Hello,

We make pneumatic components and sell them to builders of small automatic machines. They keep asking for a compact vane-type rotary actuator to turn small grippers, flip light parts and work gates. We need one with adjustable end stops and places for two position switches. We expect to sell 20,000 a year. We run our own assembly lines and will pay for tooling that earns its keep. It is a mid-priced product: cost matters, but leaks and early wear would hurt us more.

It should swing 180° and give 0.30 N·m at 0.5 MPa and 0.43 N·m at 0.7 MPa. It must still move at 0.15 MPa. The fastest moves run at 3000°/s, and a swinging load may bring 0.001 J to the stops. The output shaft must bear 14.7 N sideways, 10 mm in front of the mounting face, and 10 N along its axis. Users must be able to set each end of the swing separately, over at least 80°, with ordinary hand tools.

Customers' brackets and fittings are fixed. The bracket locates on a 12 h9 pilot, 4 mm high, and takes M3 screws on a 29 mm circle, which need 5 mm of free thread. Grippers fit a 5 g6 shaft, 15 mm long from the mounting face, with a flat 10 mm long and 0.5 mm deep. Air comes through two M5 fittings, each needing a flat seat 8 mm across.

The switches are the user's own 24 V magnetic types, 2.4 to 3.2 mm thick and up to 12 mm long. Each must be movable round the axis. We supply the unit without them.

The whole unit, shaft included, must fit a space 40 × 40 × 90 mm and weigh no more than 140 g. It works indoors on filtered air with no lubricator, and nobody will grease it after it leaves us.

Regards,
Product management, actuators

# The design

**What the bolt circle leaves for the air**

Torque comes from pressure on the vane, so I start with the room for it. The M3 threads on the 29 mm circle reach in to a radius of 13.0. Inside them I need a seal between the two housing halves and a spigot to centre them. An O-ring groove out to 12.2 and a spigot wall of 0.8 leave a chamber bore of 21.2 mm.

Two vanes would double the torque, but they need two fixed dividers and then swing well under 180°. It has to be one vane. With 10.6 mm over the rubber on its hub, a chamber 14 mm long gives 0.5 × 14 × (10.6² − 5.3²) / 2 = 295 N·mm at 0.5 MPa. That fails before any friction. At 17 mm it is 358 N·mm. I estimate 9% lost to the air's load on the lips and the rounded corners, and 28 N·mm to seal squeeze. That leaves 0.30 N·m, 0.43 at 0.7 MPa and 0.07 at 0.15 MPa.

Half the chamber lies in each housing half, with R1.5 corners. The vane's round corners then lead its rubber into each bore. The rear spigot's end seats 0.02 mm before the split faces meet, so no gap opens under the vane.

The vane is a steel blade 2.2 mm thick with nitrile bonded over it to 4 mm. At 0.7 MPa it carries 0.7 × 17 × 5.3 = 63 N, centred 3.55 mm from its root, which bends the root to about 19 MPa. The rubber ends in thin wedge lips that the air presses against the walls.

A plastic stopper fills most of the other half of the chamber and cuts dead volume. It stands on two pins at each end, so it cannot rock. Its wings are relieved over the ports, so air still gets behind the vane at the end of the stroke. Both M5 ports enter one flat pad on the rear half, 10 mm apart.

**Which way the stop pushes**

At mid-stroke and 0.7 MPa the air pushes the rotor sideways with 0.7 × 17 × (10.6 + 5.3) = 189 N. Plain bushes at a friction of 0.1 would cost 189 × 0.1 × 2.5 = 47 N·mm, a tenth of the output. I use two shielded ball bearings, 5 × 9 × 3, with centres 26.2 mm apart and a static rating of 169 N. Each takes 95 N of the thrust.

The swing has to be adjustable over 80° at each end. Screws reaching into the chamber would need about 11 mm of travel at the vane's middle, and each would be a leak path. I put the stops outside, behind the rear half. A lever on the short rear shaft swings between two blocks in a slotted ring. The lever meets a block at a mean radius of 7.9 mm with 0.43 / 0.0079 = 54 N, some 9 mm beyond the rear bearing.

If the lever's arm pointed away from the vane, the stop's force would add to the air's thrust. The rear bearing would then see 95 + 73 = 168 N before any blow. With the arm on the vane's side the two forces oppose. The rear bearing is relieved and the front one carries 114 N. For this the shaft's rear flat faces away from the vane.

Each block has a tongue in a slot, 134° between the centres of its round ends, and is locked by one M3 screw through a steel plate. It can move 95°. A nitrile bumper on the lever takes the blow.

**Finding the position**

A magnet in the vane would have to act through the housing wall, some 8 mm away and between six screws. I carry it on a small lever at the rear instead, inside a plastic barrel, where its pole is about 4 mm from the switch. Two holders clamp on the barrel's rim and slide round it. In each, a small block draws the switch against the outer wall of a window that is open at one side, where the lead comes out. There is no wiring inside.

**Making 20,000 a year**

- Both housing halves and the ring are die-cast A380. Seats, threads and sealing faces are machined afterwards.
- The shaft is forged with its blade in stainless 304, then turned, milled and ground. Turning the blade from bar would waste most of the metal.
- The lever is metal injection moulded in 42CrMo4, because its post, hub and seat lie in one small piece. The blocks are sintered steel.
- The retaining plates are blanked, and the backup rings are stamped.
- Stopper and magnet lever are moulded in PBT-GF30; covers and holders in ABS. The vane's nitrile is moulded onto the finished shaft, and the stopper's seal and the bumper are nitrile mouldings of their own.
- The holders' clamping blocks are sawn from 6063 extrusion. The coupling between lever and magnet is turned.
- Bearings, O-rings, screws, magnet and label are bought.

**Putting it together and getting back in**

Bearings and backup rings go into both halves from the chamber side. The greased shaft with its O-rings enters the front half, then the stopper with its seal. Three M3 screws close the body, and it can be leak-tested there. Lever, coupling, ring with blocks, magnet lever and main cover follow from the rear. The holders hook over the barrel's rim before the end cover goes on.

The stop screws lie under the main cover. Resetting the swing means taking off the switch unit, three screws in all, and I accept that for a sealed, compact stack. The cover can go back with its holders in place, unless one of them stands over a screw.

**Check against the request**

- *Swing 180°: met.* I set the blocks for 180°. The stopper's two faces leave the vane 186°, so (186 − 180) / 2 = 3° is left at each end before the vane meets the stopper. With 181° only 0.5° would be left, and the soft bumper could use that up. The pins would then share the blow. The wider gap costs a little dead volume. The blocks can still slide 2.5° further out, which leaves just that 0.5°, so the instructions must limit the swing to 180°.
- *Adjustment of 80° at each end: met*, at 92° inward from the 180° setting, with hex keys and a screwdriver.
- *Torque: to be tested.* The sums give 298 and 428 N·mm, which only round to 0.30 and 0.43 N·m, with no margin, and they rest on an assumed seal friction. Unless the measured friction is lower, the chamber must be made longer than 17 mm. Starting at 0.15 MPa must be tested too.
- *3000°/s: to be tested.* At that speed, 52.4 rad/s, the 0.001 J limit allows a load of only 2 × 0.001 / 52.4² = 0.73 kg·mm² unless the user slows it before the stop.
- *Side load 14.7 N: to be tested.* It adds 14.7 × 36.1 / 26.2 = 20 N to the front bearing. With a stop set at mid-stroke I estimate 137 N in the blow, so 157 of 169 N in all. That leaves only 12 N in hand.
- *Axial load 10 N: met.* Shoulders on the shaft pass it through either bearing to a lip in the housing. With the 157 N above, the equivalent static load is 0.6 × 157 + 0.5 × 10 = 99 N. That is less than the 157 N itself, so the axial load does not govern.
- *Stop energy 0.001 J: to be tested.* The narrow inner rail of the slot also needs watching: I estimate 110 MPa in it as a block is locked at 1.1 N·m, and A380 yields near 160 MPa, so repeated locking belongs in the test.
- *Bracket, shaft and fittings: met.* The pilot is 12 h9 and 4 mm high; the shaft is 5 g6 and 15 mm long, with a flat of 10 × 0.5 mm. The mounting threads are free for 7.2 mm, where 5 are needed, and each port has a flat of about 8.5 mm for the 8 mm seat.
- *Switches: they fit, at up to 12 mm long and 3.2 mm thick, in a window 13.2 mm long and 3.4 mm deep; grip and tripping are to be tested.* With the clamping block against the wall, its toe leaves 2.1 mm for the switch, so it has 2.4 − 2.1 = 0.3 mm in hand to press on the thinnest. A block 0.3 mm higher would reach the wall just as it touched that switch, and nothing would press on it. The grip on the thinnest ones is to be tested. Whether they trip cleanly is to be tested; I estimate 7.5 mT as the magnet passes. The empty holders meet when 46° apart, which restricts the switching points on short swings. The shortest swing whose ends two switches can tell apart has still to be found, and given in the instructions.
- *Space: met*, at 34 × 34.1 × 79.5 mm over pad, label, holders and shaft, in the 40 × 40 × 90 mm allowed.
- *Mass: met on an estimate of 122 g* against 140 g, to be weighed.
- *No later greasing: to be tested.* Seals and chamber are greased at assembly, and their life needs an endurance run. Leakage is not shown yet either, and has to be measured before and after that run.
- *Cost: not costed.* Parts, tooling and assembly must be priced for 20,000 a year before release.

design.py (build123d, millimetres) builds the pieces and their assembly, and ends with product, the parts list, where each made piece names the folder of its shop programs. Its other words: bodies: what moves as one, the first standing still; joins: how the copies of a body hold; joints: a tree, each at 0 in the pose drawn; after: joints that move first; holds_by: the pair that keeps a setting, or hand, or load; stops: copies that meet at the end of a range; order: each copy with the way it comes from, and how far; show: about six seconds of the product at work; in_place: wound, tied or threaded where it sits; yearly: how many are made in a year; spec: the ratings, loads, sizes and flows of such a product; drives: what moves each axis; tools: tool points with their payload. Part 1 of 2:

FILE: design.py
"""Single-vane air rotary actuator, 180 degrees, with angle adjuster and switch unit.

Most pieces are built with z along the shaft, toward the rear, and +y toward the top of the product.
"""
from math import asin, cos, degrees, radians, sin, sqrt, tan

from build123d import *


# ---- Body halves (origin on the split face)
BODY_R = 17
FRONT_L = 13
REAR_L = 14
BODY_DRAFT = 0.7  # the cast outsides taper a little
POCKET_DRAFT = 2
MOULD_DRAFT = 0.6
EDGE = 0.3
LEAD_IN = 0.3
BREAK = 0.2
FILLET = 0.5
SEAM = 0.2  # both halves' rims are broken at the split
PILOT_R, PILOT_H, PILOT_BLEND = 6, 4, 0.4  # mounting pilot 12 h9
REAR_BOSS_H = 1.5
BOLT_R = 14.5  # mounting: six M3 on a 29 circle
BODY_SCREW_ANGLES = (90, 210, 330)
RING_SCREW_ANGLES = (30, 150, 270)
BOLT_ANGLES = tuple(sorted(BODY_SCREW_ANGLES + RING_SCREW_ANGLES))
M2, M2_5, M3, M5 = 2, 2.5, 3, 5
M2_CLEAR, M2_5_CLEAR, M3_CLEAR = 2.2, 2.7, 3.2
NOTCH_W, NOTCH_H = 5.4, 3.8
LUG_PLAY = 0.15
PAD_W, PAD_Y, PAD_EDGE_R = 19, 17.05, 0.8
PAD_FRONT_L = 3.5
PAD_REAR_L = REAR_L - NOTCH_H
PORT_X, PORT_Z = 5, 4.5  # ports M5 x 0.8
PORT_FULL_THREAD, PORT_TAP_LEAD = 4.5, 1.8  # ISO 16030 port, for studs to 4 long
PORT_THREAD_L = PORT_FULL_THREAD + PORT_TAP_LEAD
PORT_DRILL, PORT_DEPTH = 4.2, 9.5  # right through into the chamber, behind the stopper's wings

# ---- Chamber, glands and bearing seats, the same in both halves
BORE_R = 10.6
CHAMBER_H = 8.5  # depth in each half
CORNER_R = 1.5  # vane and stopper seal share it: their round corners enter each bore first and ease the rubber in
MOUTH_L, MOUTH_FLARE = 0.8, 0.06  # each bore's lead-in is shallower than the lips' squeeze, so that they still seal across the joint
GLAND_R = 4.58  # squeezes the turning O-ring by 11%
NECK_H, GLAND_H, BACKUP_T = 0.7, 1.9, 0.5
BEARING_R, BEARING_W = 4.5, 3  # MR95ZZ, 5 x 9 x 3, static rating 169 N
SEAT_R = BEARING_R - 0.005  # 9 N6, against a lip
BEARING_Z = CHAMBER_H + NECK_H + GLAND_H + BACKUP_T
BACKUP_R, BACKUP_HOLE_R = GLAND_R - 0.08, 3.35
EXIT_R = 3.25
SPIGOT_R, SPIGOT_H, SPIGOT_PLAY = 11.4, 2.5, 0.02
SPIGOT_SEAT = SPIGOT_H - 0.02  # the spigot's end closes before the split faces do
SPLIT_SEAL_R, SPLIT_SEAL_H = 12.2, 1.3  # groove for the O-ring 22.5 x 1
SHAFT_RING, BODY_RING = (6.5, 1.5), (22.5, 1)  # O-rings, bore and cord
PIN_R, PIN_H, PIN_ROOT = 1.35, 1.8, 0.25  # two pins at each end keep the stopper from rocking, and clock the halves
PIN_CIRCLE_R, PIN_ANGLES = 7.3, (225, 315)
PIN_HOLE_D, PIN_HOLE_H = 2.8, 2.2

# ---- Vane shaft and its rubber (origin on the split plane)
SHAFT_R = 2.5  # 5 g6 at both ends: it slides through the bearings
SHOULDER_R, END_PLAY = 3.05, 0.05  # each shoulder stands this far off its bearing
LONG_END, LONG_FLAT = 15, 10
SHORT_END, SHORT_FLAT = 9, 6  # this flat faces away from the vane
FLAT_Y = SHAFT_R - 0.5
SHAFT_FRONT, SHAFT_REAR = -FRONT_L - LONG_END, REAR_L + SHORT_END
SEAL_LAND_R = SHAFT_RING[0] / 2
NECK_R = 4.1
HUB_R, HUB_H = 4.4, 7.4
BLADE_T, BLADE_Y, BLADE_H, BLADE_DRAFT = 2.2, 9.3, 7.3, 7
KEY_HOLE_D, KEY_HOLE_Y = 2, 7.1  # keys the rubber to the blade
SQUEEZE = 0.2  # how far the rubber lips stand into the walls as moulded; the bonded rubber's shrinkage takes a third of it
SLEEVE_R, VANE_T = 5.3, 4
LIP_W, LIP_H, LIP_RUN = 0.25, 0.5, 0.6  # a wedge with its steep side toward the air

# ---- Stopper and its seal (origin on the split plane)
BODY_TRAVEL = 186  # leaves 3 degrees past each stop for the bumper to give; under full torque the pins' play and the vane's rubber add about 2.5 degrees
MEAN_R = (SLEEVE_R + BORE_R) / 2
STOPPER_PLAY = 0.1
STOPPER_INNER_R, WING_X = SLEEVE_R + 0.25, 9
RELIEF_R, RELIEF_Z, RELIEF_X = 9.1, 1.5, 2.7  # air way from each port to its chamber; at both ends, which keeps the wings' walls even
SEAL_W, SEAL_H, SEAL_GROOVE_W = 1.2, 1, 1.7
SEAL_SQUEEZE, HUB_SQUEEZE = 0.2, 0.14  # at rest against the walls, and sliding on the hub
SEAL_NOTCH = 0.35  # leaves two narrow lips on the hub, with grease between them

# ---- Stopper ring (origin on its front face)
RING_L = 16.5
WEB_Z, WEB_T = 10.2, 1.8
WEB_TOP = WEB_Z + WEB_T
RING_BORE_R, RING_RECESS_R, WEB_HOLE_R = 11.4, 10.7, 4.55
SLOT_R, SLOT_W, SLOT_ARC = 7.75, 3.3, 134
SCALLOP_R, SCALLOP_AT, SCALLOP_H = 3.8, 11, 7.5
COVER_THREAD_L, COVER_DRILL, COVER_DRILL_L = 6, 2.05, 7.5

# ---- Stopper lever, blocks and coupling (heights from the ring's front face)
SWING = 180
# The lever's arm points the same way as the vane, so that a stop pushes against the air's side thrust.
# At 0.7 MPa the bearings then carry 88 N (front) and 33 N (rear), and 110 N as the lever strikes; 137 N with a stop set at mid-stroke.
LEVER_ANGLE = 180
LEVER_Z, CLAMP_H = 2, 4.7
LEVER_SEAT_Z, LEVER_BORE_R = SHORT_END - LEVER_Z, SHAFT_R + 0.02  # the floor of its bore stops on the end of the shaft
LEVER_L = RING_L - 0.2 - LEVER_Z
CLAMP_W, CLAMP_BACK, CLAMP_GAP = 12.4, 4.3, 0.3  # the gap stays open, so the retainer bears on the shaft's flat alone
CLAMP_SCREW_X = 4.4
ARM_W, ARM_Y = 5.4, 10.8
LEVER_HUB_R, WRENCH_AF, WRENCH_H = 4.2, 7, 3
LEVER_SET_Z = 9.3  # from the lever's front face
BUMPER_IN, BUMPER_OUT, BUMPER_ANGLE, BUMPER_WALL, BUMPER_H = 5.2, 10.6, 15, 0.8, 3
POST_H, POST_CORNER, BUMPER_GRIP = 2.9, 0.3, 0.15
RETAINER_L, RETAINER_W, RETAINER_T = 14.2, 4.4, 2.5
BLOCK_IN, BLOCK_OUT, BLOCK_ANGLE, BLOCK_H = LEVER_HUB_R + 0.4, RING_BORE_R - 0.6, 30, 3  # 110 MPa on the slot's inner rail at 1.1 N m
TONGUE_W, TONGUE_H, TONGUE_ARC, TONGUE_GAP = SLOT_W - 0.15, 1.3, 40, 3.6  # rides in the slot, before and behind the screw
BLOCK_PLATE_IN, BLOCK_PLATE_OUT, BLOCK_PLATE_T = BLOCK_IN, RING_RECESS_R - 0.1, 1.2
BLOCK_SET = 90 - SWING / 2 - BUMPER_ANGLE - BLOCK_ANGLE
BLOCK_ANGLES = (BLOCK_SET, 180 - BLOCK_SET)
STEM_BORE_R = 1.75
STEM_R, STEM_L, STEM_FLAT_Y = STEM_BORE_R - 0.015, 6.8, 1.1
COLLAR_R, COLLAR_H = 3.5, 2.2
STUB_L, STUB_FLAT, STEM_FLAT = 4.3, 4.1, 3.8

# ---- Magnet lever (origin on the coupling's collar)
MAGNET_NOSE_R, MAGNET_TAIL_Y, MAGNET_LEVER_W, MAGNET_LEVER_H = 6.1, 5.1, 6.4, 8.5
MAGNET_STEP_Y, MAGNET_STEP_Z = 1.4, 5.8
# The magnet's pole faces the barrel: 7.5 mT along a holder's window as it passes, over 3 mT within 35 degrees, under 1 mT from 55 on.
MAGNET_D, MAGNET_H, MAGNET_Y, MAGNET_Z = 4, 3, 2.7, 5.6
MAGNET_PLAY = 0.04  # in the socket, and round the magnet
MAGNET_SET_Z = 2.6
MAGNET_CORE_D, MAGNET_CORE_Y, MAGNET_CORE_H = 2, 3.9, 2.4

# ---- Main cover (origin on the ring's rear face)
FLANGE_T = 3.8
FLANGE_RECESS_R, FLANGE_RECESS_H = 15.3, 2
SEAT_W, SEAT_Z = 6.6, 1.3
SEAT_WALL = 1.3
BARREL_R, BARREL_END = 8, 14.7
BARREL_BORE_R, BARREL_FLOOR, BARREL_WALL = 6.5, 11.7, 1.4
TRACK_R, TRACK_INNER_R, TRACK_KERB_H = 6.9, 4.2, 0.8  # the inner holding blocks stand on its floor and run between these radii
TRACK_FLOOR = BARREL_FLOOR + BARREL_WALL
BOSS_R, BOSS_FLAT, BOSS_FROM, BOSS_END, BOSS_HOLE_D = 2.8, 2.4, 10.9, 16.7, 2

# ---- End cover (origin on the edge of its skirt)
TRACK_GAP = 2.3
CAP_R, CAP_H, CAP_SKIRT_H, CAP_FACE_R = 8.3, 4, 2.6, 7.1
CAP_WELL_R, CAP_WELL_FLOOR_R, CAP_WELL_Z = 3.8, 3.25, 1
CAP_CEILING, CAP_SOCKET_H, SOCKET_PLAY = 2, 0.8, 0.08
RIBS, RIB_DEPTH = 60, 0.25
TICKS, TICK_FROM, TICK_W, MARK_DEPTH = 8, 4.9, 0.45, 0.3

# ---- Switch holders (origin on the axis, x outward, z from the flange's rear face)
HOLDER_ANGLES = (11, 167.5)
HOLDER_Z, HOLDER_END, HOLDER_STEP_Z, CROWN_BLEND = 0.15, 16.6, 5.7, 0.5
FOOT_X, FOOT_W, SHOULDER_X, SHOULDER_W, CROWN_W = 7, 6, 14, 10.2, 8.6
WINDOW_X, WINDOW_Z, WINDOW_FLOOR = (9.2, 12.6), (2.3, 15.5), 1.7
HOLDER_SCREW_Z = BARREL_END + TRACK_GAP / 2 - FLANGE_T
HOLDER_WELL_D, HOLDER_WELL_X = 4.8, 14.4
CLAMP_SCREW_Z = 3.1
ARROW_TIP, ARROW_BASE, ARROW_W = 11.1, 14.9, 3
HOLDER_CORE_Y, HOLDER_CORE_Z, HOLDER_CORE_X = (-2, 0.6), (7.1, 9.9), 13.1
BLOCK_PLAY = 0.15  # round the sawn holding blocks
INNER_BLOCK_IN, INNER_BLOCK_W = TRACK_INNER_R + 0.3, 3.6
INNER_BLOCK_L = 2 * (FLANGE_T + HOLDER_SCREW_Z - TRACK_FLOOR)  # on the track's floor its thread is level with the screw
KEY_X, KEY_ANGLE, KEY_L = 6, 23, 2  # two keys of the holder run in the gap and flank the inner block
OUTER_BLOCK_W, OUTER_BLOCK_H, OUTER_BLOCK_L = 3.3, 3.0, 5.4  # low enough to stay 0.3 off the wall on the thinnest switch
TOE_W, TOE_H, TOE_TIP, TOE_TRAVEL = 1.4, 0.9, 0.5, 1.1  # bears on 1.35 x 3.5 of a switch that is 2.4 to 3.2 thick

# ---- Label (on the front half, left blank)
LABEL_Z, LABEL_W, LABEL_T, LABEL_FROM, LABEL_ARC = 3.6, 5.7, 0.08, 85, 61

# ---- Screws, lengths
BODY_SCREW_L, RING_SCREW_L, BLOCK_SCREW_L = 16, 25, 6
LEVER_SCREW_L, COUPLING_SET_L, MAGNET_SET_L = 6, 3, 4
FLANGE_SCREW_L, CENTRE_SCREW_L, HOLDER_SCREW_L, CLAMP_SCREW_L = 10, 7, 10, 5

# ---- Stations along the axis, from the front face
Z_SPLIT = FRONT_L
Z_RING = Z_SPLIT + REAR_L
Z_COVER = Z_RING + RING_L
Z_HOLDER = Z_COVER + FLANGE_T
Z_CAP = Z_COVER + BARREL_END + TRACK_GAP
Z_LEVER = Z_RING + LEVER_Z
Z_COUPLING = Z_LEVER + LEVER_L
Z_MAGNET_LEVER = Z_COUPLING + COLLAR_H


def slope(height, angle):
    """How far a face that leans by the angle moves over the height."""
    return height * tan(radians(angle))


def polar(radius, angle):
    return radius * cos(radians(angle)), radius * sin(radians(angle))


def bolt_circle(angles, z=0):
    return [Location((*polar(BOLT_R, a), z), a) for a in angles]


def profile(*points):
    """A half section in radius and height, to be revolved about z. A third number rounds that corner."""
    with BuildSketch(Plane.XZ) as sketch:
        Polygon(*[point[:2] for point in points], align=None)
        for r, z, corner in [point for point in points if len(point) == 3]:
            fillet(sketch.vertices().sort_by_distance((r, z, 0))[0], corner)
    return sketch.sketch


def drafted(outline, z_from, z_to, angle):
    """A prism that has the outline at z_from and narrows toward z_to."""
    up = 1 if z_to > z_from else -1
    with BuildPart() as prism:
        extrude(outline, abs(z_to - z_from), dir=(0, 0, up))
        draft(prism.faces().filter_by(lambda f: abs(f.normal_at().Z) < 0.1), Plane.XY, up * angle)
    return prism.part.moved(Pos(0, 0, z_from))


def keyway(width):
    """A U that closes round a bolt and opens outward, along x."""
    with BuildSketch() as sketch:
        SlotCenterPoint((3, 0), (0, 0), width)
    return sketch.sketch


def sector(inner, outer, half_angle, corner):
    """A piece of a ring about +x, with round corners."""
    with BuildSketch() as sketch:
        Circle(outer)
        Circle(inner, mode=Mode.SUBTRACT)
        Polygon((0, 0), polar(2 * outer, -half_angle), polar(2 * outer, half_angle), align=None, mode=Mode.INTERSECT)
        fillet([v for v in sketch.vertices() if abs(v.Y) > 0.1], corner)
    return sketch.sketch


def pad_outline(stock=0):
    with BuildSketch() as sketch:
        with Locations((0, -PAD_Y - stock)):
            RectangleRounded(PAD_W, 4.3, PAD_EDGE_R, align=(Align.CENTER, Align.MIN))
    return sketch.sketch


def notches(z_face):
    """The six screw notches that open toward a rear face."""
    with BuildPart() as cutter:
        with Locations(*bolt_circle(BOLT_ANGLES)):
            add(drafted(keyway(NOTCH_W + 2 * slope(1, POCKET_DRAFT)), z_face + 1, z_face - NOTCH_H, POCKET_DRAFT))
    return cutter.part


def lugs(angles, radius, height):
    """Three lugs below z = 0 that fill notches and end flush with the outside."""
    with BuildPart() as three:
        with Locations(*bolt_circle(angles)):
            add(drafted(keyway(NOTCH_W - 2 * LUG_PLAY), 0, -height, POCKET_DRAFT))
        revolve(profile((0, 0), (radius, 0), (radius - slope(height, BODY_DRAFT), -height), (0, -height)), Axis.Z, mode=Mode.INTERSECT)
    return three.part


def inner_steps(length):
    """Chamber floor, gland, bearing seat and shaft exit of a half, in radius and depth from the split."""
    return [(BORE_R, CHAMBER_H, CORNER_R), (GLAND_R + LEAD_IN, CHAMBER_H), (GLAND_R, CHAMBER_H + 2 * LEAD_IN), (GLAND_R, BEARING_Z),
            (SEAT_R, BEARING_Z + LEAD_IN), (SEAT_R, BEARING_Z + BEARING_W), (EXIT_R, BEARING_Z + BEARING_W), (EXIT_R, length)]


def bore_mouth(depth):
    """The lead-in of a chamber bore that begins at this depth."""
    return [(BORE_R + MOUTH_FLARE, depth), (BORE_R, depth + MOUTH_L)]


def turned_over(points):
    """A half section that is given in depths, in heights."""
    return [(r, -depth, *corner) for r, depth, *corner in points]


def pin_places():
    return [polar(PIN_CIRCLE_R, a) for a in PIN_ANGLES]


def pin_holes(side):
    """The countersunk seats of the stopper's pins in the front (-1) or the rear (1) floor."""
    r = PIN_HOLE_D / 2
    with BuildPart() as seat:
        revolve(profile(*[(x, side * z) for x, z in ((0, 0), (r + LEAD_IN, 0), (r, LEAD_IN), (r, PIN_HOLE_H), (0, PIN_HOLE_H))]), Axis.Z)
    return [seat.part.moved(Pos(x, y, side * CHAMBER_H)) for x, y in pin_places()]


def chamber(grow):
    """The chamber's room, grown by so much on all sides."""
    r, half, corner = BORE_R + grow, CHAMBER_H + grow, CORNER_R + grow
    with BuildPart() as room:
        revolve(profile((0, -half), (r, -half, corner), (r, half, corner), (0, half)), Axis.Z)
    return room.part


def front_mouth():
    """O-ring groove and spigot seat of the front half, in radius and depth from the split."""
    seat = SPIGOT_R + SPIGOT_PLAY
    return [(SPLIT_SEAL_R + BREAK, 0), (SPLIT_SEAL_R, BREAK), (SPLIT_SEAL_R, SPLIT_SEAL_H), (seat, SPLIT_SEAL_H), (seat, SPIGOT_SEAT), *bore_mouth(SPIGOT_SEAT)]


def make_front_body():
    tip, face_r = FRONT_L + PILOT_H, BODY_R - slope(FRONT_L, BODY_DRAFT)
    outside = [(PILOT_R - EDGE, tip), (PILOT_R, tip - EDGE), (PILOT_R, FRONT_L, PILOT_BLEND), (face_r - EDGE, FRONT_L),
               (BODY_R - slope(FRONT_L - EDGE, BODY_DRAFT), FRONT_L - EDGE), (BODY_R, SEAM), (BODY_R - SEAM, 0)]
    with BuildPart() as body:
        revolve(profile(*turned_over(front_mouth() + inner_steps(tip) + outside)), Axis.Z)
        add(drafted(pad_outline(), 0, -PAD_FRONT_L, BODY_DRAFT))
        with Locations(*bolt_circle(BOLT_ANGLES)):
            Hole(M3 / 2)
        add(pin_holes(-1), mode=Mode.SUBTRACT)
    return body.part


def rear_spigot():
    """The rear half's spigot, in radius and height. Its end seats, so that the bore has no gap under the vane."""
    return [(SPIGOT_R, 0), (SPIGOT_R, LEAD_IN - SPIGOT_H), (SPIGOT_R - LEAD_IN, -SPIGOT_H), *bore_mouth(-SPIGOT_H)]


def rear_end():
    """Boss, rear face and bevelled rim of the rear half, in radius and height."""
    rim = BODY_R - slope(REAR_L - EDGE, BODY_DRAFT)
    return [(PILOT_R - slope(REAR_BOSS_H, POCKET_DRAFT), REAR_L + REAR_BOSS_H), (PILOT_R, REAR_L), (rim - EDGE, REAR_L), (rim, REAR_L - EDGE)]


def make_rear_body():
    port = profile((0, -1), (M5 / 2, -1), (M5 / 2, PORT_THREAD_L), (PORT_DRILL / 2, PORT_THREAD_L), (PORT_DRILL / 2, PORT_DEPTH), (0, PORT_DEPTH))
    with BuildPart() as drilling:
        revolve(port, Axis.Z)
    with BuildPart() as body:
        revolve(profile(*rear_spigot(), *inner_steps(REAR_L + REAR_BOSS_H), *rear_end(), (BODY_R, SEAM), (BODY_R - SEAM, 0)), Axis.Z)
        add(drafted(pad_outline(EDGE), 0, PAD_REAR_L, BODY_DRAFT))
        split(bisect_by=Plane.XZ.offset(PAD_Y), keep=Keep.BOTTOM)
        add(notches(REAR_L), mode=Mode.SUBTRACT)
        with Locations(*bolt_circle(BODY_SCREW_ANGLES)):
            Hole(M3_CLEAR / 2)
        with Locations(*bolt_circle(RING_SCREW_ANGLES)):
            Hole(M3 / 2)
        add(pin_holes(1), mode=Mode.SUBTRACT)
        with Locations(*[Location((x, -PAD_Y, PORT_Z), (-90, 0, 0)) for x in (-PORT_X, PORT_X)]):
            add(drilling.part, mode=Mode.SUBTRACT)
    return body.part


def shaft_steps(end):
    """One side of the shaft from its end to the hub, in radius and distance from the split."""
    neck, shoulder = CHAMBER_H + NECK_H, BEARING_Z - END_PLAY
    return [(SHAFT_R - EDGE, end), (SHAFT_R, end - EDGE), (SHAFT_R, shoulder), (SHOULDER_R, shoulder), (SEAL_LAND_R, shoulder - 2 * BREAK),
            (SEAL_LAND_R, neck), (NECK_R - BREAK, neck), (NECK_R, neck - BREAK), (NECK_R, HUB_H + HUB_R - NECK_R), (HUB_R, HUB_H)]


def blade():
    """The forged blade of the vane, drafted both ways from its middle plane."""
    with BuildSketch() as outline:
        RectangleRounded(2 * BLADE_H, BLADE_Y, 1.5, align=(Align.CENTER, Align.MIN))
    with BuildPart() as plate:
        with Locations(Plane.ZY):
            add([drafted(outline.sketch, 0, side * BLADE_T / 2, BLADE_DRAFT) for side in (-1, 1)])
    return plate.part


def make_vane_shaft():
    front = [(r, -z) for r, z in shaft_steps(-SHAFT_FRONT)]
    with BuildPart() as shaft:
        revolve(profile((0, SHAFT_FRONT), *front, *reversed(shaft_steps(SHAFT_REAR)), (0, SHAFT_REAR)), Axis.Z)
        add(blade())
        with Locations(Location((0, KEY_HOLE_Y, 0), (0, 90, 0))):
            Hole(KEY_HOLE_D / 2)
        with Locations((0, FLAT_Y, SHAFT_FRONT)):
            Box(2 * SHAFT_R, 1, LONG_FLAT, align=(Align.CENTER, Align.MIN, Align.MIN), mode=Mode.SUBTRACT)
        with Locations(Location((*polar(FLAT_Y, 90 + LEVER_ANGLE), SHAFT_REAR), LEVER_ANGLE)):
            Box(2 * SHAFT_R, 1, SHORT_FLAT, align=(Align.CENTER, Align.MIN, Align.MAX), mode=Mode.SUBTRACT)
    return shaft.part


def vane_envelope():
    """The outside of the rubber: a sleeve on the hub with a lip round each end, and the vane with a lip round each face."""
    half, crest = CHAMBER_H + SQUEEZE, VANE_T / 2 - LIP_W
    tip, root = sqrt((BORE_R + SQUEEZE) ** 2 - crest ** 2), crest - LIP_RUN
    with BuildPart() as vane:
        for x, inset in ((root, LIP_H), (VANE_T / 2, -LIP_H * LIP_W / LIP_RUN)):
            with BuildSketch(Plane.YZ.offset(x)):
                RectangleRounded(2 * (tip - inset), 2 * (half - inset), CORNER_R + SQUEEZE - inset)
        loft(ruled=True)
        extrude(vane.faces().sort_by(Axis.X)[0], root)
        mirror(about=Plane.YZ)
        split(bisect_by=Plane.XZ, keep=Keep.BOTTOM)
        add(chamber(SQUEEZE), mode=Mode.INTERSECT)
        Cylinder(SLEEVE_R - LIP_W / 2, 3 * half, mode=Mode.SUBTRACT)
    end = [(0, half - LIP_H), (SLEEVE_R - LIP_W - LIP_RUN, half - LIP_H), (SLEEVE_R - LIP_W, half), (SLEEVE_R, half)]
    with BuildPart() as envelope:
        revolve(profile(*turned_over(end), *reversed(end)), Axis.Z)
        add(vane.part)
    return envelope.part


def make_vane_rubber():
    core = make_vane_shaft()
    with BuildPart() as rubber:
        add(vane_envelope())
        add(core, mode=Mode.SUBTRACT)
    return rubber.part


def stopper_outline():
    over = BODY_TRAVEL / 2 - 90
    face = VANE_T / 2 / cos(radians(over))
    with BuildSketch() as sketch:
        Polygon((0, -face), (-WING_X, -face - slope(WING_X, over)), (-WING_X, -BODY_R), (WING_X, -BODY_R), (WING_X, -face - slope(WING_X, over)), align=None)
        Circle(BORE_R - STOPPER_PLAY, mode=Mode.INTERSECT)
        Circle(STOPPER_INNER_R, mode=Mode.SUBTRACT)
        with Locations((0, -SLEEVE_R - SEAL_H)):
            Rectangle(SEAL_GROOVE_W, 2, align=(Align.CENTER, Align.MIN), mode=Mode.SUBTRACT)
        with Locations((0, SEAL_H - BORE_R)):
            Rectangle(SEAL_GROOVE_W, 2, align=(Align.CENTER, Align.MAX), mode=Mode.SUBTRACT)
    return sketch.sketch


def make_stopper():
    half = CHAMBER_H - STOPPER_PLAY
    with BuildPart() as end:
        add(drafted(stopper_outline(), 0, half, MOULD_DRAFT))
        add(chamber(-STOPPER_PLAY), mode=Mode.INTERSECT)
        with Locations((0, -MEAN_R, CHAMBER_H - SEAL_H)):
            Box(SEAL_GROOVE_W + 2 * slope(CHAMBER_H - SEAL_H, MOULD_DRAFT), 8, 2, align=(Align.CENTER, Align.CENTER, Align.MIN), mode=Mode.SUBTRACT)
        with Locations(*[(x, y, half) for x, y in pin_places()]):
            Cylinder(PIN_R, PIN_H, align=(Align.CENTER, Align.CENTER, Align.MIN))
        roots, tips = end.edges().filter_by(GeomType.CIRCLE).filter_by(lambda e: abs(e.radius - PIN_R) < 0.01).group_by(Axis.Z)
        fillet(roots, PIN_ROOT)
        chamfer(tips, EDGE)
    with BuildPart() as air_way:
        revolve(profile((RELIEF_R, RELIEF_Z), (BODY_R, RELIEF_Z), (BODY_R, CHAMBER_H), (RELIEF_R - slope(CHAMBER_H - RELIEF_Z, 1), CHAMBER_H)), Axis.Z)
        with BuildSketch(Plane.XZ):
            Polygon((-RELIEF_X, RELIEF_Z), (RELIEF_X, RELIEF_Z), (RELIEF_X - 0.1, CHAMBER_H), (0.1 - RELIEF_X, CHAMBER_H), align=None)
        extrude(amount=BODY_R, both=True, mode=Mode.SUBTRACT)
    with BuildPart() as stopper:
        add(end.part)
        add(air_way.part, mode=Mode.SUBTRACT)
        mirror(about=Plane.XY)
    return stopper.part


def make_stopper_seal():
    """A plain frame that lies on the drafted floors of the stopper's grooves, with two lips toward the hub."""
    inner, outer, half = SLEEVE_R - HUB_SQUEEZE, BORE_R + SEAL_SQUEEZE, CHAMBER_H + SEAL_SQUEEZE
    web, web_h = (BORE_R - SLEEVE_R) / 2 - SEAL_H, CHAMBER_H - SEAL_H
    web_end = web - slope(web_h, MOULD_DRAFT)
    gap = SEAL_W / 2 - LIP_W
    with BuildPart() as seal:
        with BuildSketch(Plane.YZ) as frame:
            with Locations((-(inner + outer) / 2, 0)):
                Rectangle(outer - inner, 2 * half)
            fillet(frame.vertices().group_by(Axis.X)[0], CORNER_R + SEAL_SQUEEZE)
            with Locations((-MEAN_R, 0)):
                Polygon((web, 0), (web_end, web_h), (-web_end, web_h), (-web, 0), (-web_end, -web_h), (web_end, -web_h), align=None, mode=Mode.SUBTRACT)
        extrude(amount=SEAL_W / 2, both=True)
        with BuildSketch():
            Polygon((gap, -inner), (-gap, -inner), (-gap / 3, -inner - SEAL_NOTCH), (gap / 3, -inner - SEAL_NOTCH), align=None)
        extrude(amount=half, both=True, mode=Mode.SUBTRACT)
    return seal.part


def make_backup_ring():
    with BuildPart() as ring:
        with BuildSketch():
            Circle(BACKUP_R)
            Circle(BACKUP_HOLE_R, mode=Mode.SUBTRACT)
        extrude(amount=BACKUP_T)
    return ring.part


def ring_recess():
    """The room behind the web, for the block retainers and their screws."""
    with BuildPart() as cutter:
        revolve(profile((0, WEB_TOP), (RING_RECESS_R, WEB_TOP), (RING_RECESS_R + slope(RING_L + 1 - WEB_TOP, POCKET_DRAFT), RING_L + 1), (0, RING_L + 1)), Axis.Z)
    return cutter.part


def ring_blank():
    """The stopper ring before its holes are drilled."""
    front_r = BODY_R - slope(RING_L, BODY_DRAFT)
    with BuildPart() as ring:
        revolve(profile((RING_BORE_R + slope(WEB_Z, POCKET_DRAFT), 0), (front_r, 0), (BODY_R, RING_L), (WEB_HOLE_R, RING_L), (WEB_HOLE_R, WEB_Z), (RING_BORE_R, WEB_Z)), Axis.Z)
        fillet(ring.edges().filter_by(GeomType.CIRCLE).filter_by(lambda e: abs(e.radius - RING_BORE_R) < 0.01), FILLET)
        add(ring_recess(), mode=Mode.SUBTRACT)
        add(lugs(RING_SCREW_ANGLES, front_r, NOTCH_H - LUG_PLAY))
        add(notches(RING_L), mode=Mode.SUBTRACT)
        with PolarLocations(SCALLOP_AT, len(BOLT_ANGLES)):
            Cone(SCALLOP_R, SCALLOP_R - slope(SCALLOP_H, 3), SCALLOP_H, align=(Align.CENTER, Align.CENTER, Align.MIN), mode=Mode.SUBTRACT)
        with BuildSketch(Plane.XY.offset(WEB_Z)):
            for middle in (0, 180):
                with BuildLine(mode=Mode.PRIVATE):
                    path = CenterArc((0, 0), SLOT_R, middle - SLOT_ARC / 2, SLOT_ARC)
                SlotArc(path, SLOT_W)
        extrude(amount=WEB_T, dir=(0, 0, 1), mode=Mode.SUBTRACT)
    return ring.part


def make_stopper_ring():
    with BuildPart() as ring:
        add(ring_blank())
        with Locations(*bolt_circle(RING_SCREW_ANGLES)):
            Hole(M3_CLEAR / 2)
        with Locations(*bolt_circle(BODY_SCREW_ANGLES, RING_L - NOTCH_H)):
            Hole(M2_5 / 2, COVER_THREAD_L)
            Hole(COVER_DRILL / 2, COVER_DRILL_L)
    return ring.part


def wedge(inset, corner):
    """The bumper's outline about -y, or that of the post inside it."""
    half = lambda y: slope(y, BUMPER_ANGLE) - inset / cos(radians(BUMPER_ANGLE))
    near, far = BUMPER_IN + inset, BUMPER_OUT - inset
    with BuildSketch() as sketch:
        Polygon((-half(near), -near), (-half(far), -far), (half(far), -far), (half(near), -near), align=None)
        fillet(sketch.vertices(), corner)
    return sketch.sketch


def lever_blank():
    """The stopper lever with the seat for the shaft, before the coupling's bore and the threads."""
    with BuildSketch() as jaw:
        with Locations((0, -CLAMP_BACK)):
            Rectangle(CLAMP_W, CLAMP_BACK + FLAT_Y - CLAMP_GAP, align=(Align.CENTER, Align.MIN))
        Rectangle(ARM_W, ARM_Y, align=(Align.CENTER, Align.MAX))
        fillet(jaw.vertices(), 0.6)
    with BuildPart() as lever:
        add(drafted(jaw.sketch, CLAMP_H, 0, MOULD_DRAFT))
        hub_h = LEVER_L - CLAMP_H
        with Locations((0, 0, CLAMP_H)):
            Cone(LEVER_HUB_R, LEVER_HUB_R - slope(hub_h, MOULD_DRAFT), hub_h, align=(Align.CENTER, Align.CENTER, Align.MIN))
        with BuildSketch(Plane.XY.offset(LEVER_L)):
            Circle(LEVER_HUB_R + 1)
            Rectangle(WRENCH_AF, WRENCH_AF, mode=Mode.SUBTRACT)
        extrude(amount=-WRENCH_H, mode=Mode.SUBTRACT)
        add(drafted(wedge(BUMPER_WALL, POST_CORNER), CLAMP_H, CLAMP_H + POST_H, MOULD_DRAFT))
        revolve(profile((0, 0), (LEVER_BORE_R + LEAD_IN, 0), (LEVER_BORE_R, LEAD_IN), (LEVER_BORE_R, LEVER_SEAT_Z), (0, LEVER_SEAT_Z)), Axis.Z, mode=Mode.SUBTRACT)
        with Locations((0, 0, LEVER_L)):
            Cone(STEM_BORE_R - 1, STEM_BORE_R + LEAD_IN, 1 + LEAD_IN, align=(Align.CENTER, Align.CENTER, Align.MAX), mode=Mode.SUBTRACT)
    return lever.part


def make_stopper_lever():
    with BuildPart() as lever:
        add(lever_blank())
        Hole(STEM_BORE_R)
        with Locations(*[Location((x, 0, CLAMP_H / 2), (-90, 0, 0)) for x in (-CLAMP_SCREW_X, CLAMP_SCREW_X)]):
            Hole(M2 / 2)
        with Locations(Location((0, LEVER_HUB_R + 1, LEVER_SET_Z), (-90, 0, 45))):
            Hole(M2 / 2, LEVER_HUB_R + 1)
    return lever.part


def lever_retainer_outline():
    """The plate's outline; the notch on its +y edge clears the round part of the shaft."""
    notch = SHORT_END - SHORT_FLAT + 0.2 - (LEVER_Z + (CLAMP_H - RETAINER_W) / 2)
    with BuildSketch() as sketch:
        RectangleRounded(RETAINER_L, RETAINER_W, 1.8)
        with Locations((0, RETAINER_W / 2)):
            RectangleRounded(4.4, 2 * notch, 0.7, mode=Mode.SUBTRACT)
    return sketch.sketch


def make_lever_retainer():
    with BuildPart() as plate:
        extrude(lever_retainer_outline(), RETAINER_T)
        with Locations((-CLAMP_SCREW_X, 0), (CLAMP_SCREW_X, 0)):
            Hole(M2_CLEAR / 2)
    return plate.part


def make_bumper():
    with BuildPart() as bumper:
        extrude(wedge(0, 0.6), BUMPER_H)
        extrude(wedge(BUMPER_WALL + BUMPER_GRIP, POST_CORNER), BUMPER_H, mode=Mode.SUBTRACT)
    return bumper.part


def block_outline():
    return sector(BLOCK_IN, BLOCK_OUT, BLOCK_ANGLE, 0.6)


def tongue_outline():
    """The block's tongue, in two lengths that leave the screw free."""
    with BuildSketch() as sketch:
        with BuildLine(mode=Mode.PRIVATE):
            path = CenterArc((0, 0), SLOT_R, -TONGUE_ARC / 2, TONGUE_ARC)
        SlotArc(path, TONGUE_W)
        Rectangle(2 * BODY_R, TONGUE_GAP, mode=Mode.SUBTRACT)
        fillet([v for v in sketch.vertices() if abs(abs(v.Y) - TONGUE_GAP / 2) < 0.01], BREAK)
        add(block_outline(), mode=Mode.INTERSECT)
    return sketch.sketch


def make_stopper_block():
    with BuildPart() as block:
        extrude(block_outline(), BLOCK_H)
        extrude(tongue_outline(), BLOCK_H + TONGUE_H, dir=(0, 0, 1))
        with Locations((SLOT_R, 0)):
            Hole(M3 / 2)
    return block.part


def block_retainer_outline():
    return sector(BLOCK_PLATE_IN, BLOCK_PLATE_OUT, BLOCK_ANGLE + 1, 0.8)


def make_block_retainer():
    with BuildPart() as plate:
        extrude(block_retainer_outline(), BLOCK_PLATE_T)
        with Locations((SLOT_R, 0)):
            Hole(M3_CLEAR / 2)
    return plate.part


def make_coupling():
    top = COLLAR_H + STUB_L
    with BuildPart() as coupling:
        revolve(profile((0, -STEM_L), (STEM_R - EDGE, -STEM_L), (STEM_R, EDGE - STEM_L), (STEM_R, 0), (COLLAR_R, 0), (COLLAR_R, COLLAR_H),
                        (STEM_R, COLLAR_H), (STEM_R, top - EDGE), (STEM_R - EDGE, top), (0, top)), Axis.Z)
        with Locations((0, STEM_FLAT_Y, -STEM_L)):
            Box(2 * STEM_R, 2, STEM_FLAT, align=(Align.CENTER, Align.MIN, Align.MIN), mode=Mode.SUBTRACT)
        with Locations((0, STEM_FLAT_Y, top)):
            Box(2 * STEM_R, 2, STUB_FLAT, align=(Align.CENTER, Align.MIN, Align.MAX), mode=Mode.SUBTRACT)
    return coupling.part


def magnet_pocket():
    """The magnet's seat, which opens toward the barrel."""
    with BuildPart() as cutter:
        with Locations(Location((0, MAGNET_Y, MAGNET_Z), (-90, 0, 0))):
            Cylinder(MAGNET_D / 2 + MAGNET_PLAY, 2 * BODY_R, align=(Align.CENTER, Align.CENTER, Align.MIN))
    return cutter.part


def magnet_lever_blank():
    """The magnet lever as moulded, before its set screw hole is tapped."""
    depth, socket_r, flat = STUB_L + 0.2, STEM_R + MAGNET_PLAY, STEM_FLAT_Y + MAGNET_PLAY
    with BuildSketch() as outline:
        with Locations((0, -MAGNET_TAIL_Y)):
            RectangleRounded(MAGNET_LEVER_W, BODY_R, 2, align=(Align.CENTER, Align.MIN))
        Circle(MAGNET_NOSE_R, mode=Mode.INTERSECT)
    with BuildPart() as lever:
        add(drafted(outline.sketch, 0, MAGNET_LEVER_H, MOULD_DRAFT))
        with Locations((0, MAGNET_STEP_Y, MAGNET_STEP_Z)):
            Box(BODY_R, BODY_R, MAGNET_LEVER_H, align=(Align.CENTER, Align.MAX, Align.MIN), mode=Mode.SUBTRACT)
        with BuildSketch():
            Circle(socket_r)
            with Locations((0, -flat)):
                Rectangle(2 * socket_r, 1, align=(Align.CENTER, Align.MAX), mode=Mode.SUBTRACT)
        extrude(amount=depth, mode=Mode.SUBTRACT)
        Cone(socket_r + EDGE, flat - 0.1, socket_r + EDGE - flat + 0.1, align=(Align.CENTER, Align.CENTER, Align.MIN), mode=Mode.SUBTRACT)
        add(magnet_pocket(), mode=Mode.SUBTRACT)
        with Locations((0, MAGNET_CORE_Y)):
            Cylinder(MAGNET_CORE_D / 2, MAGNET_CORE_H, align=(Align.CENTER, Align.CENTER, Align.MIN), mode=Mode.SUBTRACT)
    return lever.part


def make_magnet_lever():
    with BuildPart() as lever:
        add(magnet_lever_blank())
        with Locations(Location((0, -MAGNET_TAIL_Y - 1, MAGNET_SET_Z), (90, 0, 45))):
            Hole(M2 / 2, MAGNET_TAIL_Y + 1)
    return lever.part


def barrel_radius(z):
    """The barrel's outside at this height of the main cover."""
    return BARREL_R + slope(BARREL_END - z, MOULD_DRAFT)


def screw_seats():
    """The three open seats of the flange screws."""
    with BuildPart() as cutter:
        with Locations(*bolt_circle(BODY_SCREW_ANGLES)):
            add(drafted(keyway(SEAT_W), FLANGE_T, SEAT_Z, POCKET_DRAFT))
    return cutter.part


def cover_hollow():
    """The room inside flange and barrel, less the walls round the screw seats."""
    mouth_r = BARREL_BORE_R + slope(BARREL_FLOOR - FLANGE_RECESS_H, MOULD_DRAFT)
    with BuildPart() as cutter:
        revolve(profile((0, 0), (FLANGE_RECESS_R + slope(FLANGE_RECESS_H, POCKET_DRAFT), 0), (FLANGE_RECESS_R, FLANGE_RECESS_H, FILLET),
                        (mouth_r, FLANGE_RECESS_H, 2 * FILLET), (BARREL_BORE_R, BARREL_FLOOR, FILLET), (BOSS_R, BARREL_FLOOR, FILLET), (BOSS_R - EDGE, BOSS_FROM),
                        (0, BOSS_FROM)), Axis.Z)
        with Locations(*bolt_circle(BODY_SCREW_ANGLES)):
            add(drafted(keyway(SEAT_W + 2 * SEAT_WALL), FLANGE_RECESS_H, 0, POCKET_DRAFT), mode=Mode.SUBTRACT)
    return cutter.part


def make_main_cover():
    kerb = TRACK_FLOOR + TRACK_KERB_H
    with BuildPart() as cover:
        revolve(profile((0, 0), (BODY_R, 0), (BODY_R - slope(FLANGE_T - BREAK, 1), FLANGE_T - BREAK), (BODY_R - EDGE, FLANGE_T), (barrel_radius(FLANGE_T), FLANGE_T),
                        (BARREL_R, BARREL_END), (TRACK_R, BARREL_END), (TRACK_R, TRACK_FLOOR), (TRACK_INNER_R, TRACK_FLOOR), (TRACK_INNER_R, kerb, EDGE),
                        (BOSS_R + slope(BOSS_END - kerb, 1), kerb, FILLET), (BOSS_R, BOSS_END - LEAD_IN), (BOSS_R - LEAD_IN, BOSS_END), (0, BOSS_END)), Axis.Z)
        add(cover_hollow(), mode=Mode.SUBTRACT)
        add(lugs(BODY_SCREW_ANGLES, BODY_R, NOTCH_H))  # they stand on the floors of the notches, under the screws
        add(screw_seats(), mode=Mode.SUBTRACT)
        with Locations((0, BOSS_FLAT, BOSS_END)):
            Box(2 * BOSS_R, 1, CAP_SOCKET_H + 0.2, align=(Align.CENTER, Align.MIN, Align.MAX), mode=Mode.SUBTRACT)
        with Locations(*bolt_circle(BODY_SCREW_ANGLES, -NOTCH_H)):
            Cone(M2_5_CLEAR / 2 + slope(NOTCH_H + FLANGE_T, MOULD_DRAFT), M2_5_CLEAR / 2, NOTCH_H + FLANGE_T, align=(Align.CENTER, Align.CENTER, Align.MIN), mode=Mode.SUBTRACT)
        with Locations((0, 0, BOSS_FROM)):
            Cone(BOSS_HOLE_D / 2 - slope(BOSS_END - BOSS_FROM, MOULD_DRAFT), BOSS_HOLE_D / 2, BOSS_END - BOSS_FROM, align=(Align.CENTER, Align.CENTER, Align.MIN),
                 mode=Mode.SUBTRACT)
    return cover.part


def make_end_cover():
    seat = BOSS_END - BARREL_END - TRACK_GAP
    foot = seat - CAP_SOCKET_H
    rim_r = CAP_R - slope(CAP_SKIRT_H, 1)
    with BuildPart() as flute:
        revolve(profile((rim_r + 0.1, CAP_SKIRT_H - 2 * RIB_DEPTH), (CAP_R + 1, CAP_H), (CAP_FACE_R - 2 * RIB_DEPTH, CAP_H + 0.1)), Axis.Z, 180 / RIBS)
    with BuildPart() as cap:
        revolve(profile((0, foot), (TRACK_INNER_R - 0.2, foot), (TRACK_INNER_R, CAP_CEILING, EDGE),
                        (TRACK_R, CAP_CEILING, EDGE), (TRACK_R, 0), (CAP_R, 0), (rim_r, CAP_SKIRT_H), (CAP_FACE_R, CAP_H),
                        (CAP_WELL_R, CAP_H), (CAP_WELL_FLOOR_R, CAP_WELL_Z, FILLET), (0, CAP_WELL_Z)), Axis.Z)
        with BuildSketch(Plane.XY.offset(foot)):
            Circle(BOSS_R + SOCKET_PLAY)
            with Locations((0, BOSS_FLAT + SOCKET_PLAY)):
                Rectangle(2 * BOSS_R, 1, align=(Align.CENTER, Align.MIN), mode=Mode.SUBTRACT)
        extrude(amount=CAP_SOCKET_H, mode=Mode.SUBTRACT)
        Hole(M2_5_CLEAR / 2)
        with PolarLocations(0, RIBS, 90 / RIBS):
            add(flute.part, mode=Mode.SUBTRACT)
        with BuildSketch(Plane.XY.offset(CAP_H)):
            with PolarLocations(TICK_FROM, TICKS):
                Rectangle(CAP_FACE_R - 0.5 - TICK_FROM, TICK_W, align=(Align.MIN, Align.CENTER))
        extrude(amount=-MARK_DEPTH, mode=Mode.SUBTRACT)
    return cap.part


def holder_window():
    """The pocket that takes the switch, open toward +y."""
    with BuildPart() as cutter:
        with Locations((WINDOW_X[0], WINDOW_FLOOR, WINDOW_Z[0])):
            Box(WINDOW_X[1] - WINDOW_X[0], 2 * BODY_R, WINDOW_Z[1] - WINDOW_Z[0], align=Align.MIN)
    return cutter.part


def holder_block_pocket():
    """The outer holding block slides in here from the front, with room for its toe to sink into the window's sill."""
    side, toe = (OUTER_BLOCK_W + BLOCK_PLAY) / 2, (OUTER_BLOCK_W + BLOCK_PLAY) / 2 + TOE_W
    high = WINDOW_X[1] - OUTER_BLOCK_H + TOE_H + BLOCK_PLAY
    low = high - TOE_TRAVEL - 2 * BLOCK_PLAY
    with BuildPart() as cutter:
        with BuildSketch(Plane.XY.offset(CLAMP_SCREW_Z + OUTER_BLOCK_L / 2 + BLOCK_PLAY)):
            Polygon((WINDOW_X[1], -side), (WINDOW_X[1], side), (high, side), (high, toe), (low - TOE_TIP, toe), (low - TOE_H, side), (FOOT_X, side), (FOOT_X, -side), align=None)
        extrude(amount=2 * BODY_R, dir=(0, 0, -1))
    return cutter.part


def holder_core_out():
    """A core-out that opens toward the barrel."""
    with BuildSketch() as core_out:
        with Locations((sum(HOLDER_CORE_Y) / 2, sum(HOLDER_CORE_Z) / 2)):
            RectangleRounded(HOLDER_CORE_Y[1] - HOLDER_CORE_Y[0], HOLDER_CORE_Z[1] - HOLDER_CORE_Z[0], 0.6)
    with BuildPart() as cutter:
        with Locations(Plane.YZ):
            add(drafted(core_out.sketch, FOOT_X, HOLDER_CORE_X, MOULD_DRAFT))
    return cutter.part


def make_right_holder():
    crown_x = BODY_R * cos(asin(CROWN_W / 2 / BODY_R))
    barrel_end, skirt = BARREL_END - FLANGE_T, Z_CAP - Z_HOLDER
    seat = [(barrel_radius(FLANGE_T), 0), (BARREL_R, barrel_end), (CAP_R, skirt - 0.3), (CAP_R, HOLDER_END)]
    key_y = (INNER_BLOCK_W + BLOCK_PLAY) / 2
    key = [(KEY_X, key_y + LEAD_IN), (KEY_X + LEAD_IN, key_y), (CAP_R, key_y), (CAP_R, FOOT_W / 2), (FOOT_X, slope(FOOT_X, KEY_ANGLE)), (KEY_X, slope(KEY_X, KEY_ANGLE))]
    with BuildPart() as holder:
        with BuildSketch():
            with BuildLine():
                side = [(crown_x, CROWN_W / 2), (SHOULDER_X, SHOULDER_W / 2), (FOOT_X, FOOT_W / 2)]
                Polyline(*side, *[(x, -y) for x, y in reversed(side)])
                ThreePointArc((crown_x, -CROWN_W / 2), (BODY_R, 0), (crown_x, CROWN_W / 2))
            make_face()
        extrude(amount=HOLDER_END, dir=(0, 0, 1))
        fillet([edge for edge in holder.edges().group_by(Axis.Z)[-1] if edge.center().X > SHOULDER_X], CROWN_BLEND)
        with BuildSketch(Plane.XZ):
            Polygon((0, HOLDER_Z + slope(SHOULDER_X, MOULD_DRAFT)), (SHOULDER_X, HOLDER_Z), (SHOULDER_X, HOLDER_STEP_Z), (BODY_R + 1, HOLDER_STEP_Z + 0.2),
                    (BODY_R + 1, HOLDER_END), (0, HOLDER_END), align=None)
        extrude(amount=BODY_R, both=True, mode=Mode.INTERSECT)
        revolve(profile((0, 0), *seat, (0, HOLDER_END)), Axis.Z, mode=Mode.SUBTRACT)
        with BuildSketch(Plane.XY.offset(HOLDER_SCREW_Z)):
            Polygon(*key, align=None)
            mirror(about=Plane.XZ)
        extrude(amount=KEY_L / 2, both=True)
        add([holder_window(), holder_block_pocket(), holder_core_out()], mode=Mode.SUBTRACT)
        with Locations(*[Location((0, 0, z), (0, 90, 0)) for z in (CLAMP_SCREW_Z, HOLDER_SCREW_Z)]):
            Hole(M2_CLEAR / 2, 2 * BODY_R)
        with Locations(Location((HOLDER_WELL_X, 0, HOLDER_SCREW_Z), (0, 90, 0))):
            Cone(HOLDER_WELL_D / 2 - 0.1, HOLDER_WELL_D / 2, 3, align=(Align.CENTER, Align.CENTER, Align.MIN), mode=Mode.SUBTRACT)
        with BuildSketch(Plane.XY.offset(HOLDER_END)):
            Polygon((ARROW_TIP, 0), (ARROW_BASE, -ARROW_W / 2), (ARROW_BASE, ARROW_W / 2), align=None)
        extrude(amount=-MARK_DEPTH, mode=Mode.SUBTRACT)
    return holder.part


def make_left_holder():
    with BuildPart() as holder:
        add(make_right_holder())
        mirror(about=Plane.XZ, mode=Mode.REPLACE)
    return holder.part


def inner_block_outline():
    with BuildSketch() as sketch:
        with Locations((INNER_BLOCK_IN, 0)):
            Rectangle(TRACK_R, INNER_BLOCK_W, align=(Align.MIN, Align.CENTER))
        Circle(TRACK_R, mode=Mode.INTERSECT)
    return sketch.sketch


def make_inner_block():
    with BuildPart() as block:
        extrude(inner_block_outline(), INNER_BLOCK_L / 2, both=True)
        with Locations(Location((TRACK_R, 0, 0), (0, 90, 0))):
            CounterSinkHole(M2 / 2, M2 / 2 + LEAD_IN, TRACK_R, 90)
    return block.part


def outer_block_outline():
    """An L: the screw draws the toe up against the switch; x = 0 is the face that seats in an empty holder."""
    side = OUTER_BLOCK_W / 2
    with BuildSketch() as sketch:
        Polygon((0, -side), (0, side), (TOE_H - OUTER_BLOCK_H, side), (TOE_H - OUTER_BLOCK_H, side + TOE_W), (TOE_H - TOE_TIP - OUTER_BLOCK_H, side + TOE_W),
                (-OUTER_BLOCK_H, side), (-OUTER_BLOCK_H, -side), align=None)
    return sketch.sketch


def make_outer_block():
    with BuildPart() as block:
        extrude(outer_block_outline(), OUTER_BLOCK_L / 2, both=True)
        with Locations(Location((0, 0, 0), (0, 90, 0))):
            Hole(M2 / 2, BODY_R)
    return block.part


# ---- Bought parts

def make_bearing_outer():
    """The outer ring with both shields, whose edges reach over the steps of the inner ring."""
    rim, shield = BEARING_R - 0.55, SHOULDER_R + 0.05
    with BuildPart() as ring:
        revolve(profile((rim, 0), (BEARING_R - BREAK, 0), (BEARING_R, BREAK), (BEARING_R, BEARING_W - BREAK), (BEARING_R - BREAK, BEARING_W), (rim, BEARING_W),
                        (rim, BEARING_W - 0.2), (shield, BEARING_W - 0.2), (shield, BEARING_W - 0.45), (shield + 0.2, BEARING_W - 0.45), (shield + 0.2, 0.45),
                        (shield, 0.45), (shield, 0.2), (rim, 0.2)), Axis.Z)
    return ring.part

def make_bearing_inner():
    with BuildPart() as ring:
        revolve(profile((SHAFT_R + 0.15, 0), (SHOULDER_R, 0), (SHOULDER_R, 0.5), (SHOULDER_R + 0.2, 0.5), (SHOULDER_R + 0.2, BEARING_W - 0.5),
                        (SHOULDER_R, BEARING_W - 0.5), (SHOULDER_R, BEARING_W), (SHAFT_R + 0.15, BEARING_W), (SHAFT_R, BEARING_W - 0.15), (SHAFT_R, 0.15)), Axis.Z)
    return ring.part


def make_o_ring(bore, cord):
    with BuildPart() as ring:
        Torus((bore + cord) / 2, cord / 2)
    return ring.part


def shank(d, length):
    return [(0, -length), (0.38 * d, -length), (d / 2, 0.12 * d - length), (d / 2, 0)]


def make_socket_screw(d, length, head_d, head_h, key):
    with BuildPart() as screw:
        revolve(profile(*shank(d, length), (head_d / 2, 0), (head_d / 2, head_h - 0.1 * d), (head_d / 2 - 0.08 * d, head_h), (0, head_h)), Axis.Z)
        with BuildSketch(Plane.XY.offset(head_h)):
            RegularPolygon(key / 2, 6, major_radius=False)
        extrude(amount=-0.5 * d, mode=Mode.SUBTRACT)
    return screw.part


def make_pan_screw(d, length, head_d, head_h):
    with BuildPart() as screw:
        with BuildSketch(Plane.XZ):
            with BuildLine():
                Polyline((0.25 * head_d, head_h), (0, head_h), *shank(d, length), (head_d / 2, 0), (head_d / 2, 0.42 * head_h))
                RadiusArc((head_d / 2, 0.42 * head_h), (0.25 * head_d, head_h), -0.36 * head_d)
            make_face()
        revolve(axis=Axis.Z)
        for plane in (Plane.XZ, Plane.YZ):
            with BuildSketch(plane):
                Polygon((-0.3 * head_d, head_h), (-0.08 * head_d, 0.25 * head_h), (0.08 * head_d, 0.25 * head_h), (0.3 * head_d, head_h), align=None)
            extrude(amount=0.06 * head_d, both=True, mode=Mode.SUBTRACT)
    return screw.part


def make_set_screw(length):
    with BuildPart() as screw:
        revolve(profile(*shank(M2, length), (0, 0)), Axis.Z)
        with BuildSketch():
            RegularPolygon(0.45, 6, major_radius=False)
        extrude(amount=-1.2, mode=Mode.SUBTRACT)
    return screw.part


def make_magnet():
    with BuildPart() as magnet:
        Cylinder(MAGNET_D / 2, MAGNET_H, align=(Align.CENTER, Align.CENTER, Align.MIN))
        chamfer(magnet.edges().filter_by(GeomType.CIRCLE), 0.15)
    return magnet.part


def make_label():
    near, far = [BODY_R - slope(FRONT_L - z, BODY_DRAFT) for z in (LABEL_Z, LABEL_Z + LABEL_W)]
    with BuildPart() as label:
        revolve(profile((near, 0), (near + LABEL_T, 0), (far + LABEL_T, LABEL_W), (far, LABEL_W)), Axis.Z, LABEL_ARC)
    return label.part


LYING = Location((0, 0, PAD_Y), (90, 0, 0))
OUTWARD, UPWARD = Rot(0, 90, 0), Rot(-90, 0, 0)


def at(z, angle=0, x=0, y=0):
    """A place at station z, turned about the axis by the angle, then moved off the axis."""
    return LYING * Pos(0, 0, z) * Rot(0, 0, angle) * Pos(x, y, 0)


def spot(z, angle=0, x=0, y=0):
    return [round(v, 3) for v in at(z, angle, x, y).position]


def way(angle):
    """The direction straight out from the axis at this angle."""
    return [round(cos(radians(angle)), 5), 0, round(sin(radians(angle)), 5)]


if __name__ == "__main__":
    bearing_outer, bearing_inner, backup_ring = make_bearing_outer(), make_bearing_inner(), make_backup_ring()
    shaft_o_ring = make_o_ring(*SHAFT_RING)
    body_screw, ring_screw = [make_socket_screw(M3, length, 4.5, 3, 2) for length in (BODY_SCREW_L, RING_SCREW_L)]
    block_screw = make_socket_screw(M3, BLOCK_SCREW_L, 5.5, 3, 2.5)
    lever_screw = make_socket_screw(M2, LEVER_SCREW_L, 3.8, 2, 1.5)
    flange_screw = make_pan_screw(M2_5, FLANGE_SCREW_L, 5, 2.1)
    holder_screw, clamp_screw = [make_pan_screw(M2, length, 4, 1.6) for length in (HOLDER_SCREW_L, CLAMP_SCREW_L)]
    stopper_block, block_retainer = make_stopper_block(), make_block_retainer()
    inner_block, outer_block = make_inner_block(), make_outer_block()
    bearings = (Z_SPLIT - BEARING_Z - BEARING_W, Z_SPLIT + BEARING_Z)
    gland = CHAMBER_H + NECK_H + GLAND_H / 2
    assembly = Compound(children=[
        at(Z_SPLIT) * make_front_body(),  # Front body-1
        at(Z_SPLIT) * make_rear_body(),  # Rear body-1
        at(Z_SPLIT) * make_vane_shaft(),  # Vane shaft-1
        at(Z_SPLIT) * make_vane_rubber(),  # Vane rubber-1
        at(Z_SPLIT) * make_stopper(),  # Stopper-1
        at(Z_SPLIT) * make_stopper_seal(),  # Stopper seal-1
        *[at(z) * bearing_outer for z in bearings],  # Bearing outer ring
        *[at(z) * bearing_inner for z in bearings],  # Bearing inner ring
        *[at(z) * backup_ring for z in (Z_SPLIT - BEARING_Z, Z_SPLIT + BEARING_Z - BACKUP_T)],  # Backup ring
        *[at(Z_SPLIT + side * gland) * shaft_o_ring for side in (-1, 1)],  # Shaft O-ring
        at(Z_SPLIT - SPLIT_SEAL_H / 2) * make_o_ring(*BODY_RING),  # Body O-ring-1
        *[at(Z_RING - NOTCH_H, a, BOLT_R) * body_screw for a in BODY_SCREW_ANGLES],  # Body screw
        at(Z_LEVER, LEVER_ANGLE) * make_stopper_lever(),  # Stopper lever-1
        at(Z_LEVER + CLAMP_H, LEVER_ANGLE) * make_bumper(),  # Bumper-1
        at(Z_LEVER + CLAMP_H / 2, LEVER_ANGLE, y=FLAT_Y) * UPWARD * make_lever_retainer(),  # Lever retainer-1
        *[at(Z_LEVER + CLAMP_H / 2, LEVER_ANGLE, x, FLAT_Y + RETAINER_T) * UPWARD * lever_screw for x in (-CLAMP_SCREW_X, CLAMP_SCREW_X)],  # Lever screw
        at(Z_COUPLING, LEVER_ANGLE) * make_coupling(),  # Coupling-1
        at(Z_LEVER + LEVER_SET_Z, LEVER_ANGLE, y=STEM_FLAT_Y + COUPLING_SET_L) * UPWARD * make_set_screw(COUPLING_SET_L),  # Coupling set screw-1
        at(Z_RING) * make_stopper_ring(),  # Stopper ring-1
        *[at(Z_RING + WEB_Z - BLOCK_H, a) * stopper_block for a in BLOCK_ANGLES],  # Stopper block
        *[at(Z_RING + WEB_TOP, a) * block_retainer for a in BLOCK_ANGLES],  # Block retainer
        *[at(Z_RING + WEB_TOP + BLOCK_PLATE_T, a, SLOT_R) * block_screw for a in BLOCK_ANGLES],  # Block screw
        *[at(Z_COVER - NOTCH_H, a, BOLT_R) * ring_screw for a in RING_SCREW_ANGLES],  # Ring screw
        at(Z_MAGNET_LEVER) * make_magnet_lever(),  # Magnet lever-1
        at(Z_MAGNET_LEVER + MAGNET_Z, y=MAGNET_Y) * UPWARD * make_magnet(),  # Magnet-1
        at(Z_MAGNET_LEVER + MAGNET_SET_Z, LEVER_ANGLE, y=STEM_FLAT_Y + MAGNET_SET_L) * UPWARD * make_set_screw(MAGNET_SET_L),  # Magnet set screw-1
        at(Z_COVER) * make_main_cover(),  # Main cover-1
        *[at(Z_COVER + SEAT_Z, a, BOLT_R) * flange_screw for a in BODY_SCREW_ANGLES],  # Flange screw
        at(Z_CAP) * make_end_cover(),  # End cover-1
        at(Z_CAP + CAP_WELL_Z) * make_pan_screw(M2_5, CENTRE_SCREW_L, 4.4, 1.8),  # Centre screw-1
        at(Z_HOLDER, HOLDER_ANGLES[0]) * make_right_holder(),  # Right holder-1
        at(Z_HOLDER, HOLDER_ANGLES[1]) * make_left_holder(),  # Left holder-1
        *[at(Z_HOLDER + HOLDER_SCREW_Z, a) * inner_block for a in HOLDER_ANGLES],  # Inner block
        *[at(Z_HOLDER + HOLDER_SCREW_Z, a, HOLDER_WELL_X) * OUTWARD * holder_screw for a in HOLDER_ANGLES],  # Holder screw
        *[at(Z_HOLDER + CLAMP_SCREW_Z, a, WINDOW_X[1]) * Rot(roll, 0, 0) * outer_block for a, roll in zip(HOLDER_ANGLES, (0, 180))],  # Outer block
        *[at(Z_HOLDER + CLAMP_SCREW_Z, a, SHOULDER_X) * OUTWARD * clamp_screw for a in HOLDER_ANGLES],  # Clamp screw
        at(LABEL_Z, LABEL_FROM) * make_label(),  # Label-1
    ])

REAR, FRONT, TOP, BOTTOM = [0, -1, 0], [0, 1, 0], [0, 0, 1], [0, 0, -1]
AXIS = {"at": spot(Z_SPLIT), "axis": REAR}
SILVER, BEIGE = "#b9babd paint", "#aaa897 plastic"
